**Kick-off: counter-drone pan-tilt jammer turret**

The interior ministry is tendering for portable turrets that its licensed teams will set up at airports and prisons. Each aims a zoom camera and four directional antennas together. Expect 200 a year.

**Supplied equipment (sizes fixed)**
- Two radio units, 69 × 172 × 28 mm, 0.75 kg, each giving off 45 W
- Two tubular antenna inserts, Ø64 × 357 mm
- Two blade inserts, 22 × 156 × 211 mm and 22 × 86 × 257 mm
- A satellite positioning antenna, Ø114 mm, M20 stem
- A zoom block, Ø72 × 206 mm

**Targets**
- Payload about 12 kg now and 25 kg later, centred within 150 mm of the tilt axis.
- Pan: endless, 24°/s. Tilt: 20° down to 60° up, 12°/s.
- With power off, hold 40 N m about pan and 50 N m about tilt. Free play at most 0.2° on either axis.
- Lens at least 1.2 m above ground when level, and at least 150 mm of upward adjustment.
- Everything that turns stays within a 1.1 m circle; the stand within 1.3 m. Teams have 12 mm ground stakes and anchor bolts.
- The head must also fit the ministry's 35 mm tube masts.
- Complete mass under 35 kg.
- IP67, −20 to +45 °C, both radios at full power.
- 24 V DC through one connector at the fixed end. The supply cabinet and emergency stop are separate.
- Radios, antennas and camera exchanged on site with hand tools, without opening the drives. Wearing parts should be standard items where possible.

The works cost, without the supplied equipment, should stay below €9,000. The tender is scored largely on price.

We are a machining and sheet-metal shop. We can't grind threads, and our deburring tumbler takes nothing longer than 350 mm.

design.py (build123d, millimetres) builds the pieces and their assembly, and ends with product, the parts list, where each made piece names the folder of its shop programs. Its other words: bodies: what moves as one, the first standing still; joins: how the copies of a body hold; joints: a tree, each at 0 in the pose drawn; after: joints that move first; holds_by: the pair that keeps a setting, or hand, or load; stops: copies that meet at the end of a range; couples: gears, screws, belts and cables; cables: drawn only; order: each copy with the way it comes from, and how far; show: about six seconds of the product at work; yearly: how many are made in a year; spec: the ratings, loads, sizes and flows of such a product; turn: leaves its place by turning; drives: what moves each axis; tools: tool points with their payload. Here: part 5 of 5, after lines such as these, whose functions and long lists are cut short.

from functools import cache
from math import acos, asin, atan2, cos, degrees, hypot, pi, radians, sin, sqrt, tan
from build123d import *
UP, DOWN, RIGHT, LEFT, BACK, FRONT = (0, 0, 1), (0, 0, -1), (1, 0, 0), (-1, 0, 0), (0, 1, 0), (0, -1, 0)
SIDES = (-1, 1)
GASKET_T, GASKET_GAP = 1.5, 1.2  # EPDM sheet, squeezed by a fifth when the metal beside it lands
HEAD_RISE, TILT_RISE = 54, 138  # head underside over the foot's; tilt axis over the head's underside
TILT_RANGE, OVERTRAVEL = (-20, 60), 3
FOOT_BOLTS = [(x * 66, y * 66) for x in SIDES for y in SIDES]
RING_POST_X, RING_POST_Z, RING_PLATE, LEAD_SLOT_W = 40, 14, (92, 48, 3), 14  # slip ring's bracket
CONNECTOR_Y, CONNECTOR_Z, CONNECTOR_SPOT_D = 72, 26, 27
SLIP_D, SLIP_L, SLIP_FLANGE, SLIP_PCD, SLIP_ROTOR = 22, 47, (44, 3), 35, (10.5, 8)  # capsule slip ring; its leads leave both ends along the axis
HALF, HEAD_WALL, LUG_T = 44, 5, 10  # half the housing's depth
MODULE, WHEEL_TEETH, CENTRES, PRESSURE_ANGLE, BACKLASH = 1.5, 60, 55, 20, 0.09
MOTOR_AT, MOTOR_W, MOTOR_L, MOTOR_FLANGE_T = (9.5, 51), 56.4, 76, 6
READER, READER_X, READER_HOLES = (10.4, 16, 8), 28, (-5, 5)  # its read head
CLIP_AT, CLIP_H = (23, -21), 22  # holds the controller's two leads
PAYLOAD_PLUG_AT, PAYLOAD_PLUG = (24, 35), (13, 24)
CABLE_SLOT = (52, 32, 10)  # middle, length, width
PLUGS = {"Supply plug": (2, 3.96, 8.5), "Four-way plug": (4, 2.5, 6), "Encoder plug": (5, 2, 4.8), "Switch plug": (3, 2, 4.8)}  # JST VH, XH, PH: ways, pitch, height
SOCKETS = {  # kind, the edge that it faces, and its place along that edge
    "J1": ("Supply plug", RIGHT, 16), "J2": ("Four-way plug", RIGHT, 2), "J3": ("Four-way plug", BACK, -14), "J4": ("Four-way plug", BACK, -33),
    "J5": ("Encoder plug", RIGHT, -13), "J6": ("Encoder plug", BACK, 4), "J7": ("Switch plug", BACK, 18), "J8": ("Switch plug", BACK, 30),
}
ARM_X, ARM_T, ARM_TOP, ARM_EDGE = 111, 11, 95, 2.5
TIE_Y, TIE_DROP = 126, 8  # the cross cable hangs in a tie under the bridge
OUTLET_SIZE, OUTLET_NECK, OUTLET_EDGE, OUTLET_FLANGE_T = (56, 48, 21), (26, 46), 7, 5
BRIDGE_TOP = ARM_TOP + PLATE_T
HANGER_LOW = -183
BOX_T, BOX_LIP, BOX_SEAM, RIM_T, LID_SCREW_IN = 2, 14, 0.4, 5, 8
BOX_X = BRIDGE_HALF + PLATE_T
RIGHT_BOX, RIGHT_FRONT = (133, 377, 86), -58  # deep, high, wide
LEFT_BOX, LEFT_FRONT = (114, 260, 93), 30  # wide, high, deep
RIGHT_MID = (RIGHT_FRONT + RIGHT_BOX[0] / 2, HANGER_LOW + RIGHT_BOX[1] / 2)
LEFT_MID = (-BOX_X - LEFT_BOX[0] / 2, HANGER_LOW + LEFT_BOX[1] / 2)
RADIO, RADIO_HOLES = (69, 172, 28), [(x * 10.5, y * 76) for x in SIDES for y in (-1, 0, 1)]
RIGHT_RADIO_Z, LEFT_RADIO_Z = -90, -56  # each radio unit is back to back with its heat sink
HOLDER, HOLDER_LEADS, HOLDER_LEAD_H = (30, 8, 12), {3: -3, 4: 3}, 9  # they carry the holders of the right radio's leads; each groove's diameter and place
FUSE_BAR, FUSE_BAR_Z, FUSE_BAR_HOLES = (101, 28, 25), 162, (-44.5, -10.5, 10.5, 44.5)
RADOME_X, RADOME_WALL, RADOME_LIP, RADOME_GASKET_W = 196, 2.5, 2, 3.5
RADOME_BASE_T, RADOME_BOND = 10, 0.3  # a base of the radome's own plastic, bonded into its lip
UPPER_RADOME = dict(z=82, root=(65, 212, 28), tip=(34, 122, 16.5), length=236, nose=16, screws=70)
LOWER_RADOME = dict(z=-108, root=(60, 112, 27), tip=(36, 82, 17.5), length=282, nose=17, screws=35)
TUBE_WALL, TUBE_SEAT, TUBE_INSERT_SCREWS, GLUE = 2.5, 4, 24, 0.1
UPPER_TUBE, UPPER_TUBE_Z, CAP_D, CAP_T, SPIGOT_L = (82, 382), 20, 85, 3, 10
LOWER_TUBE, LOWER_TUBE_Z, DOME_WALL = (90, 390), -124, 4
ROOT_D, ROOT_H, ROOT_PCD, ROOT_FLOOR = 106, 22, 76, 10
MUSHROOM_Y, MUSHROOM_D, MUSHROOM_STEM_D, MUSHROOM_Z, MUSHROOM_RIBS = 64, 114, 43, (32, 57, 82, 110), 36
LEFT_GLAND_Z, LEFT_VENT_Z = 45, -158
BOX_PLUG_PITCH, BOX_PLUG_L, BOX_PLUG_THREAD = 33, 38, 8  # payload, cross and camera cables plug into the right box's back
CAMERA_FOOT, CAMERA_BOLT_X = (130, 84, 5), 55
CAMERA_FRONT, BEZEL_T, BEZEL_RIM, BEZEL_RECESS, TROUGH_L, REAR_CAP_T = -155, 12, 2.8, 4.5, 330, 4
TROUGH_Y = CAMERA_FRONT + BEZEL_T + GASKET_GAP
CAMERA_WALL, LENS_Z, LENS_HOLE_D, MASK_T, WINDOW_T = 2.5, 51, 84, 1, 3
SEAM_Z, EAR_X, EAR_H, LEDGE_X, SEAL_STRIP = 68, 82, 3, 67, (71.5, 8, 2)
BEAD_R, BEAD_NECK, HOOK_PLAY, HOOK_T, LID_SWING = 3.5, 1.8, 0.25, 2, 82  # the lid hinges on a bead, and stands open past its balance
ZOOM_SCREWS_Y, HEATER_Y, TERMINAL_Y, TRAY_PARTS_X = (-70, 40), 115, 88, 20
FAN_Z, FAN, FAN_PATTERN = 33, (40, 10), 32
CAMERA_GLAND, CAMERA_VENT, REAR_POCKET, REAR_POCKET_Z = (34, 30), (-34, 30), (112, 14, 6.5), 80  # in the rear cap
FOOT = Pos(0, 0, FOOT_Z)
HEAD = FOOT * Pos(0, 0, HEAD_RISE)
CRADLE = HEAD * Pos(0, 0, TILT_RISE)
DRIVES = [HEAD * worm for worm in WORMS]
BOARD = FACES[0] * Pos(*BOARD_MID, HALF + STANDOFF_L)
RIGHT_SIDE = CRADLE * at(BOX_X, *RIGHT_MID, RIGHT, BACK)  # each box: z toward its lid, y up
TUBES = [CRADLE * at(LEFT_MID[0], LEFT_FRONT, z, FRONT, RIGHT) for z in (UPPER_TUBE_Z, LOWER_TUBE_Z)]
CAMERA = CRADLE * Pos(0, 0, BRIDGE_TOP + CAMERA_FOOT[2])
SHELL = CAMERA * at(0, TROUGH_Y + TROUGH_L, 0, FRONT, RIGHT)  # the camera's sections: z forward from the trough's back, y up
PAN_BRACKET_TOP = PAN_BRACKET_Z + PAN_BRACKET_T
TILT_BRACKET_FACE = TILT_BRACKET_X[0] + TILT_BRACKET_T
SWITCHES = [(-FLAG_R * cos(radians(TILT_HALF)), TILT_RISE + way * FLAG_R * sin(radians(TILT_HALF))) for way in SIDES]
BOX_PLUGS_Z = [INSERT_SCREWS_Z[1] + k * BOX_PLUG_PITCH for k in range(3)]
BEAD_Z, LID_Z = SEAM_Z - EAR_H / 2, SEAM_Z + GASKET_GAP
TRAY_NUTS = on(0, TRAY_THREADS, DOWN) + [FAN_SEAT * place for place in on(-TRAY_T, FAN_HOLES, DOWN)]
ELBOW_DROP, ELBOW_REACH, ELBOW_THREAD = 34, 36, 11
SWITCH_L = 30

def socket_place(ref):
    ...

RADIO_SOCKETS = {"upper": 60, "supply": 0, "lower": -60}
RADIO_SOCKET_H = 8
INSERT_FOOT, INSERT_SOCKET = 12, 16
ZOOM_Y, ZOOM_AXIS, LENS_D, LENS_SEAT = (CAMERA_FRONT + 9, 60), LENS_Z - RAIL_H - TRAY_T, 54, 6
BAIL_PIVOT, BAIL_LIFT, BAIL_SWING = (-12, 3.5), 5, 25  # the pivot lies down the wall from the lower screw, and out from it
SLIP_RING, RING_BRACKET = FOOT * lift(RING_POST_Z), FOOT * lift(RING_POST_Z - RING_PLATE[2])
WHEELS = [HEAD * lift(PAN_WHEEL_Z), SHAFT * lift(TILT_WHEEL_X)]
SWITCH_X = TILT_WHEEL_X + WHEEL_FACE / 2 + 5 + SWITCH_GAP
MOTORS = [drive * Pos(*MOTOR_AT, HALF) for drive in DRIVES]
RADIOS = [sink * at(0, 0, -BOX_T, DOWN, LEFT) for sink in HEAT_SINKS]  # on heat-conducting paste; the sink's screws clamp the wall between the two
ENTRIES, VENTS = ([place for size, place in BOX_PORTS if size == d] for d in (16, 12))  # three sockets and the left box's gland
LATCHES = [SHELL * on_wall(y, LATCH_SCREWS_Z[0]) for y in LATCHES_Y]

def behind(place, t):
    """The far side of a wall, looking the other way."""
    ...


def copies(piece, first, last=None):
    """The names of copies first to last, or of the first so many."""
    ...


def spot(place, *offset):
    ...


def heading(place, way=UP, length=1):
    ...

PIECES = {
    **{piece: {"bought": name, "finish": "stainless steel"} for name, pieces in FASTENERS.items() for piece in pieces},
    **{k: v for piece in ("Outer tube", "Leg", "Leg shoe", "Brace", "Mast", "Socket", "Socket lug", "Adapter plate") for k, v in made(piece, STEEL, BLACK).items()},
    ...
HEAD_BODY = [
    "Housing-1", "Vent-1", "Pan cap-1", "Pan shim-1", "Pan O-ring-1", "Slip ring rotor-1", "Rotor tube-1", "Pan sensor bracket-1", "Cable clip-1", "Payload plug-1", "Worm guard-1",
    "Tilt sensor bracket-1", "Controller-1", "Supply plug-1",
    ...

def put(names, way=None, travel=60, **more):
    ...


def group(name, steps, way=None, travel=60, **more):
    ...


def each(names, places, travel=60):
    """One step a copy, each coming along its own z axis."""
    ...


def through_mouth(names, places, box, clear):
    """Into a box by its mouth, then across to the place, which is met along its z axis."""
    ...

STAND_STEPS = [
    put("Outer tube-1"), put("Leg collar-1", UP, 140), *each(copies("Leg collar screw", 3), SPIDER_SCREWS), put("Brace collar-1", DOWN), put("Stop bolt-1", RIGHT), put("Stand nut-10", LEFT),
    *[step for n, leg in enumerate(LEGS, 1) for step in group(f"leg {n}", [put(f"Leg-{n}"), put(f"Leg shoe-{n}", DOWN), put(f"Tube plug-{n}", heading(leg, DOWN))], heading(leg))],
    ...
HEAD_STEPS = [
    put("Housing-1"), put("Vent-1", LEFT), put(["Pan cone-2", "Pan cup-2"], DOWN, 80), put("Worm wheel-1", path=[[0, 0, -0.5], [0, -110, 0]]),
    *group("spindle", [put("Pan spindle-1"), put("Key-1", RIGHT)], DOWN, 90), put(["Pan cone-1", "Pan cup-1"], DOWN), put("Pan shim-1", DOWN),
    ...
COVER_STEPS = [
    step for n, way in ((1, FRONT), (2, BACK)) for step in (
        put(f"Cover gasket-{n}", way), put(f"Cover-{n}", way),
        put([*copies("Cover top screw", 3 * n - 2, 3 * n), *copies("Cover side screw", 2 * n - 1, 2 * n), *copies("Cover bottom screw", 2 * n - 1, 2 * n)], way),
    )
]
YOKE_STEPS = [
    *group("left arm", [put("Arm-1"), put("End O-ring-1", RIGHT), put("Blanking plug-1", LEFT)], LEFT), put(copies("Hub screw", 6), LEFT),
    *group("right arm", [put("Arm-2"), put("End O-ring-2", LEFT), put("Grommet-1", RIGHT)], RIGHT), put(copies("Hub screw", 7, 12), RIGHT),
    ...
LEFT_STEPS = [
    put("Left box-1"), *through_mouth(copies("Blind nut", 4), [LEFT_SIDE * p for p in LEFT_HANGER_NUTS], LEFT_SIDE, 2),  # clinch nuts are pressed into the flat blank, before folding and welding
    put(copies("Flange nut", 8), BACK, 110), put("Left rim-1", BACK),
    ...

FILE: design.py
RIGHT_STEPS = [
    put("Right box-1"), put("Right rim-1", RIGHT),
    *[step for name in ("Upper", "Lower") for step in (
        put(f"{name} radome gasket-1", FRONT),
        *group(f"{name.lower()} antenna", [put(f"{name} radome base-1"), put(f"{name} blade insert-1", FRONT), put(f"{name} radome-1", FRONT, 300)], FRONT),
    )],
    put(copies("Long insert screw", 4), BACK, 160), put(copies("Box plug", 3) + ["Vent-2"], BACK),
    *through_mouth(copies("Gland nut", 3) + ["Vent nut-1"], [behind(p, BOX_T) for p in ENTRIES[:3] + VENTS[:1]], RIGHT_SIDE, 8),
    put(copies("Radio lead holder", 3) + ["Fuse bar-1"], RIGHT, 100), put(copies("Radio screw", 6) + copies("Fuse bar screw", 4), LEFT),
    put("Right hanger-1", LEFT), put(copies("Right hanger bolt", 4), RIGHT, 110), put(copies("Hanger washer", 3, 6), LEFT), put(copies("Hanger nut", 3, 6), LEFT),
    put("Heat sink-1", BACK), put("Radio unit-1", path=[[0, -BOX_LIP, 0], [0, 0, BOX_LIP], [100, 0, 0]]), put(copies("Heat sink screw", 4), BACK),  # the radio goes in under the rim, over a hanger bolt's head
    put(copies("Fin guard spacer", 2), BACK), put("Fin guard-1", BACK), put(copies("Fin guard screw", 2), BACK),
]
CAMERA_STEPS = [
    put("Camera trough-1", UP), put(copies("Trough washer", 4), UP, 90), put(copies("Trough screw", 4), UP, 90),
    *group("tray", [
        put("Camera tray-1"), *each(copies("Tray nut", 6), TRAY_NUTS, 10), put(["Zoom camera-1", "Zoom lens-1"], UP), put(copies("Zoom screw", 2), DOWN), put(["Heater-1", "Terminal strip-1"], UP), put(copies("Heater screw", 4), UP),
        put("Fan-1", BACK), put(copies("Fan screw", 2), BACK),
    ], UP, 90), put(copies("Tray screw", 4), UP, 90),
    put(copies("Lid seal", 2), UP), put("Camera lid-1", BACK, 350),
    put("Camera gasket-1", FRONT), put(copies("Limiter", 4), FRONT), *group("bezel", [put("Camera bezel-1"), put("Arch seal-1", UP)], FRONT),
    put(copies("Bezel screw", 4), FRONT), put("Window mask-1", FRONT), put("Window-1", FRONT),
    put("Camera gasket-2", BACK), put(copies("Limiter", 5, 8), BACK), *group("rear cap", [put("Camera rear cap-1"), put("Arch seal-2", UP), put(["Gland-2", "Vent-4"], BACK)], BACK),
    put(copies("Rear cap screw", 4), BACK), put("Camera hood-1", UP), put(copies("Hood screw", 3), UP),
    *[put([f"Latch-{n}", f"Latch bail-{n}"], path=[heading(latch, BACK, BAIL_LIFT), [30, 0, 0]]) for n, latch in enumerate(LATCHES, 1)], put(copies("Latch screw", 6), heading(LATCHES[0]), 30),
]
ORDER = [
    *STAND_STEPS, *group("head", HEAD_STEPS, UP),
    *[put(f"Foot {piece}-{n}", path=[[0, 0, rise], [0, y, 0]]) for piece, rise in (("washer", 2), ("bolt", 41)) for n, (_, y) in enumerate(FOOT_BOLTS, 1)],
    put(copies("Foot washer", 5, 8), DOWN), put(copies("Foot nut", 4), DOWN), *COVER_STEPS, *YOKE_STEPS, *CAMERA_STEPS,
    *group("left side", LEFT_STEPS, LEFT), put(copies("Left bridge bolt", 2), path=[[15, 0, 0], [0, 0, -25], [0, 120, 0]]),
    *group("right side", RIGHT_STEPS, RIGHT), put(copies("Right bridge bolt", 2), RIGHT, 110),
    put(copies("Hanger washer", 2), path=[[-10, 0, 0], [0, 0, -25]]), put(copies("Hanger nut", 2), path=[[-9, 0, 0], [0, 0, -25]]),
    put("Right gasket-1", RIGHT), put("Right lid-1", RIGHT), put(copies("Lid screw", 10), RIGHT),
]


def placed(steps):
    return [name for step in steps for name in (placed(step["steps"]) if "group" in step else step["put"]) if name[0] != "@"]


LID_PARTS, BAILS = ["Camera lid-1", "Camera hood-1", *copies("Hood screw", 3)], {f"latch {n}": [f"Latch bail-{n}"] for n in (1, 2, 3)}
TILT_PARTS = ["Tilt shaft-1", "Worm wheel-2", "Key-2", "Circlip-1", "Encoder ring-2", "Ring screw-2", *[n for piece in ("Limit flag", "Tilt cone", "Hub key", "Tilt hub", "Hub dowel") for n in copies(piece, 2)]]
AXES = ("pan", "tilt")
BODIES = {
    "base": ["Outer tube-1"],
    "head": HEAD_BODY,
    "cradle": TILT_PARTS + [name for name in placed(ORDER[ORDER.index(YOKE_STEPS[0]):]) if name not in LID_PARTS + copies("Latch bail", 3)],
    "camera lid": LID_PARTS,
    **BAILS,
    **{f"{axis} worm": [f"Worm-{n}", f"Worm pulley-{n}", f"Pulley screw-{n + 2}", *copies("Worm bearing inner", 2 * n - 1, 2 * n)] for n, axis in enumerate(AXES, 1)},
    **{f"{axis} rotor": [f"Motor rotor-{n}", f"Motor pulley-{n}", f"Pulley screw-{n}"] for n, axis in enumerate(AXES, 1)},
}


def joined(how, piece, others):
    return [[piece, other, how] for other in others]


JOINS = [
    ["Socket-1", "Adapter plate-1", "weld"], *joined("weld", "Bridge-1", copies("Gusset", 4)), ["Right rim-1", "Right box-1", "weld"], ["Left rim-1", "Left box-1", "weld"],  # MIG and TIG fillets; the right rim's is dressed to 1 mm beside the radio unit
    *joined("weld", "Socket-1", ["Socket nut-1", *copies("Socket lug", 2)]), *[[f"Leg shoe-{n}", f"Leg-{n}", "weld"] for n in (1, 2, 3)],
    *[[f"Tube plug-{n}", f"Leg-{n}", "press"] for n in (1, 2, 3)], *joined("press", "Rotor tube-1", ["Slip ring rotor-1", "Pan sensor bracket-1"]),
    *joined("clamp", "Mast collar-1", ["Outer tube-1", "Mast-1"]), ["Socket-1", "Mast-1", "clamp"],  # each M6 screw pulls 6 kN, and holds about 50 N m
    ["Leg collar-1", "Outer tube-1", "glue"], ["Cable tie-1", "Bridge-1", "glue"],  # epoxy; adhesive pad
    ["Seal sleeve-1", "Pan spindle-1", "glue"],  # anaerobic sealant, which also fills the keyways of the tilt hubs
    *joined("press", "Pan spindle-1", copies("Pan cone", 2) + ["Key-1"]), *joined("press", "Housing-1", copies("Pan cup", 2) + copies("Block dowel", 8)), ["Lip seal-1", "Pan cap-1", "press"],
    *joined("press", "Tilt shaft-1", [*copies("Tilt cone", 2), *copies("Tilt hub", 2), *copies("Hub key", 2), "Key-2"]),
    *[join for n in (1, 2) for join in (
        *joined("press", f"Tilt cartridge-{n}", [f"Tilt cup-{n}", f"Lip seal-{n + 1}", f"Stop pin-{n}"]), [f"Hub dowel-{n}", f"Tilt hub-{n}", "press"],
        *joined("press", f"Worm-{n}", copies("Worm bearing inner", 2 * n - 1, 2 * n)), [f"Worm bearing outer-{2 * n - 1}", f"Drive plate-{n}", "press"],
    )],
    *joined("solder", "Controller-1", ["Supply plug-1", *copies("Four-way plug", 3), *copies("Encoder plug", 2), *copies("Switch plug", 2)]),
    *joined("press", "Left hanger-1", copies("Left nut", 2)), *joined("press", "Camera tray-1", copies("Tray nut", 6)),
    *joined("press", "Left box-1", copies("Flange nut", 8) + copies("Blind nut", 4)),
    *[join for name in ("Upper", "Lower") for join in joined("glue", f"{name} radome base-1", [f"{name} radome-1", f"{name} blade insert-1"])],  # methacrylate; each antenna unscrews as one unit
    *joined("glue", "Upper tube-1", ["Tube flange-1", "Tube cap-1"]), *joined("glue", "Lower tube-1", ["Root collar-1", "Tube dome-1"]),  # epoxy
    ["Tube flange-1", "Tube insert-1", "glue"], ["Root collar-1", "Tube insert-2", "glue"],  # epoxy; these antennas too unscrew as one unit each
    ["Cable outlet-1", "Arm-2", "glue"],  # bedded in neutral-cure silicone
    ["Heat sink-1", "Right box-1", "glue"], ["Heat sink-2", "Left lid-1", "glue"],  # bedded in heat-conducting silicone
    *joined("glue", "Window mask-1", ["Camera bezel-1", "Window-1"]), *joined("glue", "Camera trough-1", copies("Lid seal", 2)),
    ["Arch seal-1", "Camera bezel-1", "glue"], ["Arch seal-2", "Camera rear cap-1", "glue"],
]


def run(body, place, d, corners, bend=4):
    """A cable's way through corners, each rounded to the widest bend that fits, up to so many diameters."""
    points = [Vector(spot(place, *corner)) for corner in corners]
    ways = [(b - a).normalized() for a, b in zip(points, points[1:])]
    wants = [0, *[bend * d * tan(radians(u.get_angle(v)) / 2) for u, v in zip(ways, ways[1:])], 0]
    shares = [min(1, 0.98 * (b - a).length / max(p + q, 0.001)) for a, b, p, q in zip(points, points[1:], wants, wants[1:])]
    through = [(points[0], ways[0])]
    for k in range(1, len(points) - 1):
        reach = wants[k] * min(shares[k - 1], shares[k])
        through += [(points[k] - ways[k - 1] * reach, ways[k - 1]), (points[k] + ways[k] * reach, ways[k])]
    return [[body, [round(v, 2) for v in p], [round(v, 3) for v in way]] for p, way in through + [(points[-1], ways[-1])]]


def cable(d, body, place, corners, then=()):
    return {"d": d, "finish": "black rubber", "through": run(body, place, d, corners) + list(then)}


def from_socket(ref, reach):
    """The first two corners of a lead that leaves its plug, in the head."""
    place = HEAD.inverse() * BOARD * socket_place(ref)
    return [spot(place, x, 0, PLUGS[SOCKETS[ref][0]][2] / 2) for x in (0, reach)]


OUTLET_X, BOX_BACK, CAMERA_BACK = ARM_X + ARM_T + OUTLET_SIZE[2] / 2, RIGHT_FRONT + RIGHT_BOX[0], TROUGH_Y + TROUGH_L + GASKET_GAP + REAR_CAP_T
LEFT_X, LEFT_BACK, ROTOR_TOP = LEFT_MID[0], LEFT_FRONT + LEFT_BOX[2] + BOX_T, spot(HEAD.inverse() * SLIP_RING, 0, 0, SLIP_L + SLIP_ROTOR[1])[2]
radio_lead = lambda k, name, reach, side=0: [spot(CRADLE.inverse() * RADIOS[k], side * (z > 0), RADIO_SOCKETS[name], RADIO[2] + RADIO_SOCKET_H + z) for z in (0, reach)]
fuse_lead = lambda y, x: [(BOX_X + BOX_T + 9, y, FUSE_BAR_Z - FUSE_BAR[1] / 2), (BOX_X + BOX_T + 9, y, 120), (x, y, 80)]
held = lambda d, *heights: [(BOX_X + BOX_T + HOLDER_LEAD_H, RIGHT_MID[0] + HOLDER_LEADS[d], z) for z in heights]
over_groove = lambda d: BOX_BACK - BOX_T - RADIO[2] - RADIO_SOCKET_H - RIGHT_MID[0] - HOLDER_LEADS[d]  # from the right radio's sockets
feed = lambda x, y, z: [(x, y + 16, z), (x, y, z)]
box_socket = lambda k, reach: [(RADOME_X, BOX_BACK - BOX_PLUG_THREAD - y, BOX_PLUGS_Z[k]) for y in (reach, 0)]
box_plug = lambda k, reach: [(RADOME_X, BOX_BACK + BOX_PLUG_L + y, BOX_PLUGS_Z[k]) for y in (0, reach)]
RIGHT_FEED_Y, CAMERA_GLAND_Z, CLIP_Z = RIGHT_FRONT - RADOME_BASE_T + INSERT_SOCKET, BRIDGE_TOP + CAMERA_FOOT[2] + CAMERA_GLAND[1], PAN_BRACKET_TOP + CLIP_H
ELBOW_Z, TIE_Z, PAYLOAD_ENDS = -OUTLET_NECK[1] - ELBOW_DROP, ARM_TOP - TIE_DROP, [(PAYLOAD_PLUG_AT[0], PAYLOAD_PLUG_AT[1] + way * PAYLOAD_PLUG[1] / 2, CLIP_Z) for way in SIDES]


def board_lead(ref, side, spot):
    """From the controller through one side of the clip, and down the rotor tube to a spot on the slip ring."""
    x = CLIP_AT[0] + side * 1.6
    return cable(3, "head", HEAD, from_socket(ref, 11) + [(x, -45, CLIP_Z), (x, -6 + 2 * side, CLIP_Z), (*spot, 77 + side), (*spot, ROTOR_TOP)])


# Supply: 24 V DC from an external cabinet, which fuses each rail. Its latching stop button cuts all three; its key switch enables the radio rail.
#   drives   24 V 4 A   connector, slip ring (two tracks a pole), J1; a 5 V regulator on the board feeds logic and encoders
#   camera   24 V 1 A   connector, slip ring, payload cable, fuse bar, camera cable: zoom block, heater and fan at the terminal strip
#   radios   24 V 5 A   connector, slip ring (three tracks a pole), payload cable, fuse bar: right radio, and left radio by the cross cable
# Pan motor: driver U3, J3. Tilt motor: driver U4, J4. Both 2.8 A rms (4 A peak) a phase; the worms lock, so there are no brakes.
# Pan encoder: J5. Tilt encoder: J6. Limit switches: J7 down, J8 up. RS-485 and the stop loop, which enables both drivers: J2.
# The payload cable is four 0.75 mm2 PTFE cores and two data pairs in one sleeve. It parts at the payload plug, where the slip ring's wires join it,
# at the elbow and at the right box; cross cable and camera cable plug into that box too.
CABLES = [
    *[cable(3, "base", FOOT, [(x, CONNECTOR_Y - 10, CONNECTOR_Z), (x, 52, CONNECTOR_Z), (x, 32, 4.9), (x, 0, 4.9), (x, 0, RING_POST_Z + 0.2)]) for x in (-3.2, 0, 3.2)],  # eight wires each
    board_lead("J1", 1, (2.4, -2.5)),
    board_lead("J2", -1, (-0.5, -3.4)),
    cable(3, "head", HEAD, from_socket("J5", 11) + [(READER_X, -25, 64), (READER_X, -READER[1] / 2, 64)]),
    cable(4, "head", HEAD, from_socket("J3", 14) + [(55, -58, 116), (55, 52, 116), (55, 52, 85), (55, MOTOR_L - HALF, 85)]),
    cable(4, "head", HEAD, from_socket("J4", 14) + [(-68, -46, 122), (-68, -46, 85), (-68, HALF - MOTOR_L, 85)]),
    cable(3, "head", HEAD, from_socket("J6", 28) + [(54, -58, TILT_RISE), (54, -READER_X, TILT_RISE), (TILT_BRACKET_FACE + READER[2], -READER_X, TILT_RISE)]),
    cable(3, "head", HEAD, from_socket("J7", 24) + [(58, -55, 152), (58, *SWITCHES[1]), (SWITCH_X + SWITCH_L, *SWITCHES[1])]),
    cable(3, "head", HEAD, from_socket("J8", 20) + [(49, -58, 124), (49, *SWITCHES[0]), (SWITCH_X + SWITCH_L, *SWITCHES[0])]),
    cable(6, "head", HEAD, [(1.1, 1.6, ROTOR_TOP), (1.1, 1.6, 81), (PAYLOAD_PLUG_AT[0], 10, CLIP_Z), PAYLOAD_ENDS[0]]),
    cable(6, "head", HEAD, [PAYLOAD_ENDS[1], (PAYLOAD_PLUG_AT[0], 68, CLIP_Z), (16, 66, 130)],
          run("cradle", CRADLE, 6, [(36, 27, 0), (CABLE_SLOT[0] + 3, 0, 0), (OUTLET_X, 0, 0), (OUTLET_X, 0, -OUTLET_NECK[1] - 5)], 3.1)),
    cable(10, "cradle", CRADLE, [(OUTLET_X, ELBOW_REACH - 5, ELBOW_Z), (OUTLET_X, 150, ELBOW_Z)] + box_plug(0, 37)[::-1]),
    cable(6, "cradle", CRADLE, fuse_lead(-30, 218) + [(218, -5, BOX_PLUGS_Z[0] + 10)] + box_socket(0, 25)),
    cable(4, "cradle", CRADLE, fuse_lead(-10, 206)[:2] + held(4, 60, -100) + radio_lead(0, "supply", over_groove(4))[::-1]),
    cable(6, "cradle", CRADLE, fuse_lead(10, 185) + box_socket(1, 40)),
    cable(8, "cradle", CRADLE, box_plug(1, 27) + [(135, 140, BOX_PLUGS_Z[1]), (118, TIE_Y, TIE_Z), (-122, TIE_Y, TIE_Z), (-136, 160, 55), (LEFT_X, 200, LEFT_GLAND_Z), (LEFT_X, 170, LEFT_GLAND_Z), (LEFT_X, LEFT_BACK - 12, LEFT_GLAND_Z)]),
    cable(6, "cradle", CRADLE, fuse_lead(30, 190)[:2] + box_socket(2, 37)),
    cable(8, "cradle", CRADLE, box_plug(2, 50) + [(CAMERA_GLAND[0], 170, BOX_PLUGS_Z[2]), (CAMERA_GLAND[0], 245, BOX_PLUGS_Z[2]), (CAMERA_GLAND[0], 245, CAMERA_GLAND_Z), (CAMERA_GLAND[0], CAMERA_BACK - 10, CAMERA_GLAND_Z)]),
    cable(3, "cradle", CRADLE, radio_lead(0, "upper", over_groove(3)) + held(3, -30, 20) + feed(RADOME_X, RIGHT_FEED_Y, UPPER_RADOME["z"])),
    cable(3, "cradle", CRADLE, radio_lead(0, "lower", 14) + [(RADOME_X, 10, -172)] + held(3, -172, -135) + feed(RADOME_X, RIGHT_FEED_Y, LOWER_RADOME["z"])),
    cable(4, "cradle", CRADLE, [(LEFT_X, LEFT_BACK - 12, LEFT_GLAND_Z), (LEFT_X, 100, LEFT_GLAND_Z), (LEFT_X + 20, 72, 36), (LEFT_X + 20, 66, -30)] + radio_lead(1, "supply", 21)[::-1]),
    cable(3, "cradle", CRADLE, radio_lead(1, "upper", 14) + feed(LEFT_X, LEFT_FRONT - TUBE_SEAT + INSERT_SOCKET, UPPER_TUBE_Z)),
    cable(3, "cradle", CRADLE, radio_lead(1, "lower", 14) + feed(LEFT_X, LEFT_FRONT - ROOT_FLOOR + INSERT_SOCKET, LOWER_TUBE_Z)),
    cable(3, "cradle", CRADLE, [(LEFT_X, MUSHROOM_Y, HANGER_LOW + LEFT_BOX[1] - 10), (LEFT_X, MUSHROOM_Y, 50), (LEFT_X - 22, 109, 50), (LEFT_X - 22, 109, LEFT_RADIO_Z + RADIO[1] / 2)]),
    cable(4, "cradle", CAMERA, [(CAMERA_GLAND[0], CAMERA_BACK - 10, CAMERA_GLAND[1]), (CAMERA_GLAND[0], 135, CAMERA_GLAND[1]), (10, TERMINAL_Y, 48), (10, TERMINAL_Y, 26)]),
    cable(3, "cradle", CAMERA, [(0, TERMINAL_Y, 26), (0, TERMINAL_Y, LENS_Z), (0, ZOOM_Y[1], LENS_Z)]),
    cable(2, "cradle", CAMERA, [(-6, TERMINAL_Y, 26), (-6, TERMINAL_Y, 38), (-6, HEATER_Y, 38), (-6, HEATER_Y, 26)]),
    cable(2, "cradle", CAMERA, [(-12, TERMINAL_Y, 26), (-12, TERMINAL_Y, 43), (-32, 135, 43), (-32, 159, 43), (-FAN[0] / 2, 159, 43)]),
]

product = {
    "name": "Counter-drone pan-tilt turret",
    "yearly": 200,
    "pieces": PIECES,
    "bodies": BODIES,
    "joins": JOINS,

    "joints": [
        {"name": "pan", "type": "hinge", "on": "base", "moves": "head", "at": spot(WHEELS[0]), "axis": UP},
        {"name": "tilt", "type": "hinge", "on": "head", "moves": "cradle", "at": spot(CRADLE), "axis": LEFT, "range": TILT_RANGE},
        *[{"name": f"{axis} worm", "type": "hinge", "on": "head", "moves": f"{axis} worm", "at": spot(drive), "axis": heading(drive)} for axis, drive in zip(AXES, DRIVES)],
        *[{"name": f"{axis} rotor", "type": "hinge", "on": "head", "moves": f"{axis} rotor", "at": spot(motor), "axis": heading(motor)} for axis, motor in zip(AXES, MOTORS)],
        *[{"name": name, "type": "turn-slide", "on": "cradle", "moves": name, "at": spot(latch, 0, *BAIL_PIVOT), "axis": heading(latch, BACK), "about": BACK,
           "range": {"slide": [0, BAIL_LIFT], "turn": [0, BAIL_SWING]}, "after": {f"{name}.slide": BAIL_LIFT}, "holds_by": [f"Latch bail-{n}", f"Latch-{n}"]} for n, (name, latch) in enumerate(zip(BAILS, LATCHES), 1)],
        {"name": "camera lid", "type": "hinge", "on": "cradle", "moves": "camera lid", "at": spot(SHELL, -EAR_X, BEAD_Z, TROUGH_L / 2), "axis": FRONT, "range": [0, LID_SWING],
         "after": {f"{name}.{move}": value for name in BAILS for move, value in (("slide", BAIL_LIFT), ("turn", BAIL_SWING))}, "holds_by": ["Latch bail-2", "Camera lid-1"]},
    ],
    "stops": [{"joint": "camera lid", "at": LID_SWING, "between": ["Camera lid-1", "Camera trough-1"]}],
    "couples": [
        {"follows": "pan worm", "drive": "pan", "ratio": -WHEEL_TEETH, "between": ["Worm-1", "Worm wheel-1"]},
        {"follows": "tilt worm", "drive": "tilt", "ratio": WHEEL_TEETH, "between": ["Worm-2", "Worm wheel-2"]},
        *[{"follows": f"{axis} rotor", "drive": f"{axis} worm", "between": [f"Motor pulley-{n}", f"Worm pulley-{n}"], "belt": f"Belt-{n}"} for n, axis in enumerate(AXES, 1)],
    ],
    # 120:1 at 36% (belt and greased worm): pan has 43 N m at full speed from the motor's 1.0 N m at 480 rpm, tilt 65 N m from its 1.5 at 240 rpm
    "drives": [
        {"joint": "pan", "by": ["Motor-1", "Motor rotor-1"], "rated": 20, "peak": 40, "speed": 24},
        {"joint": "tilt", "by": ["Motor-2", "Motor rotor-2"], "rated": 40, "peak": 50, "speed": 12},
    ],
    "tools": [
        {"on": "Camera foot-1", "at": spot(CAMERA, 0, 0, LENS_Z), "payload_kg": 13},  # the head's 25 kg, less the 12 that it carries
        {"on": "Tube dome-1", "at": spot(TUBES[1], 0, 0, ROOT_FLOOR + LOWER_TUBE[1] + LOWER_TUBE[0] / 2), "payload_kg": 0},
    ],
    "cables": CABLES,
    "order": ORDER,
    "show": [
        {"move": {"pan": -50, "tilt": 15}, "seconds": 2.1},
        {"move": {"pan": 10, "tilt": 45}, "seconds": 2.5},
        {"move": {"pan": 45, "tilt": 20}, "seconds": 2.1},
        {"move": {"pan": 0, "tilt": 0}, "seconds": 1.9},
    ],
    "spec": {
        "grams": 27500,
        "volts": 24, "watts": 220, "ip": 67, "hot": {"Heater-1": 60},  # each radio unit sheds its heat through its heat sink and its box's skin
        "loads": [{"joint": "pan", "newton_metres": 40}, {"joint": "tilt", "newton_metres": 50}],
    },
}
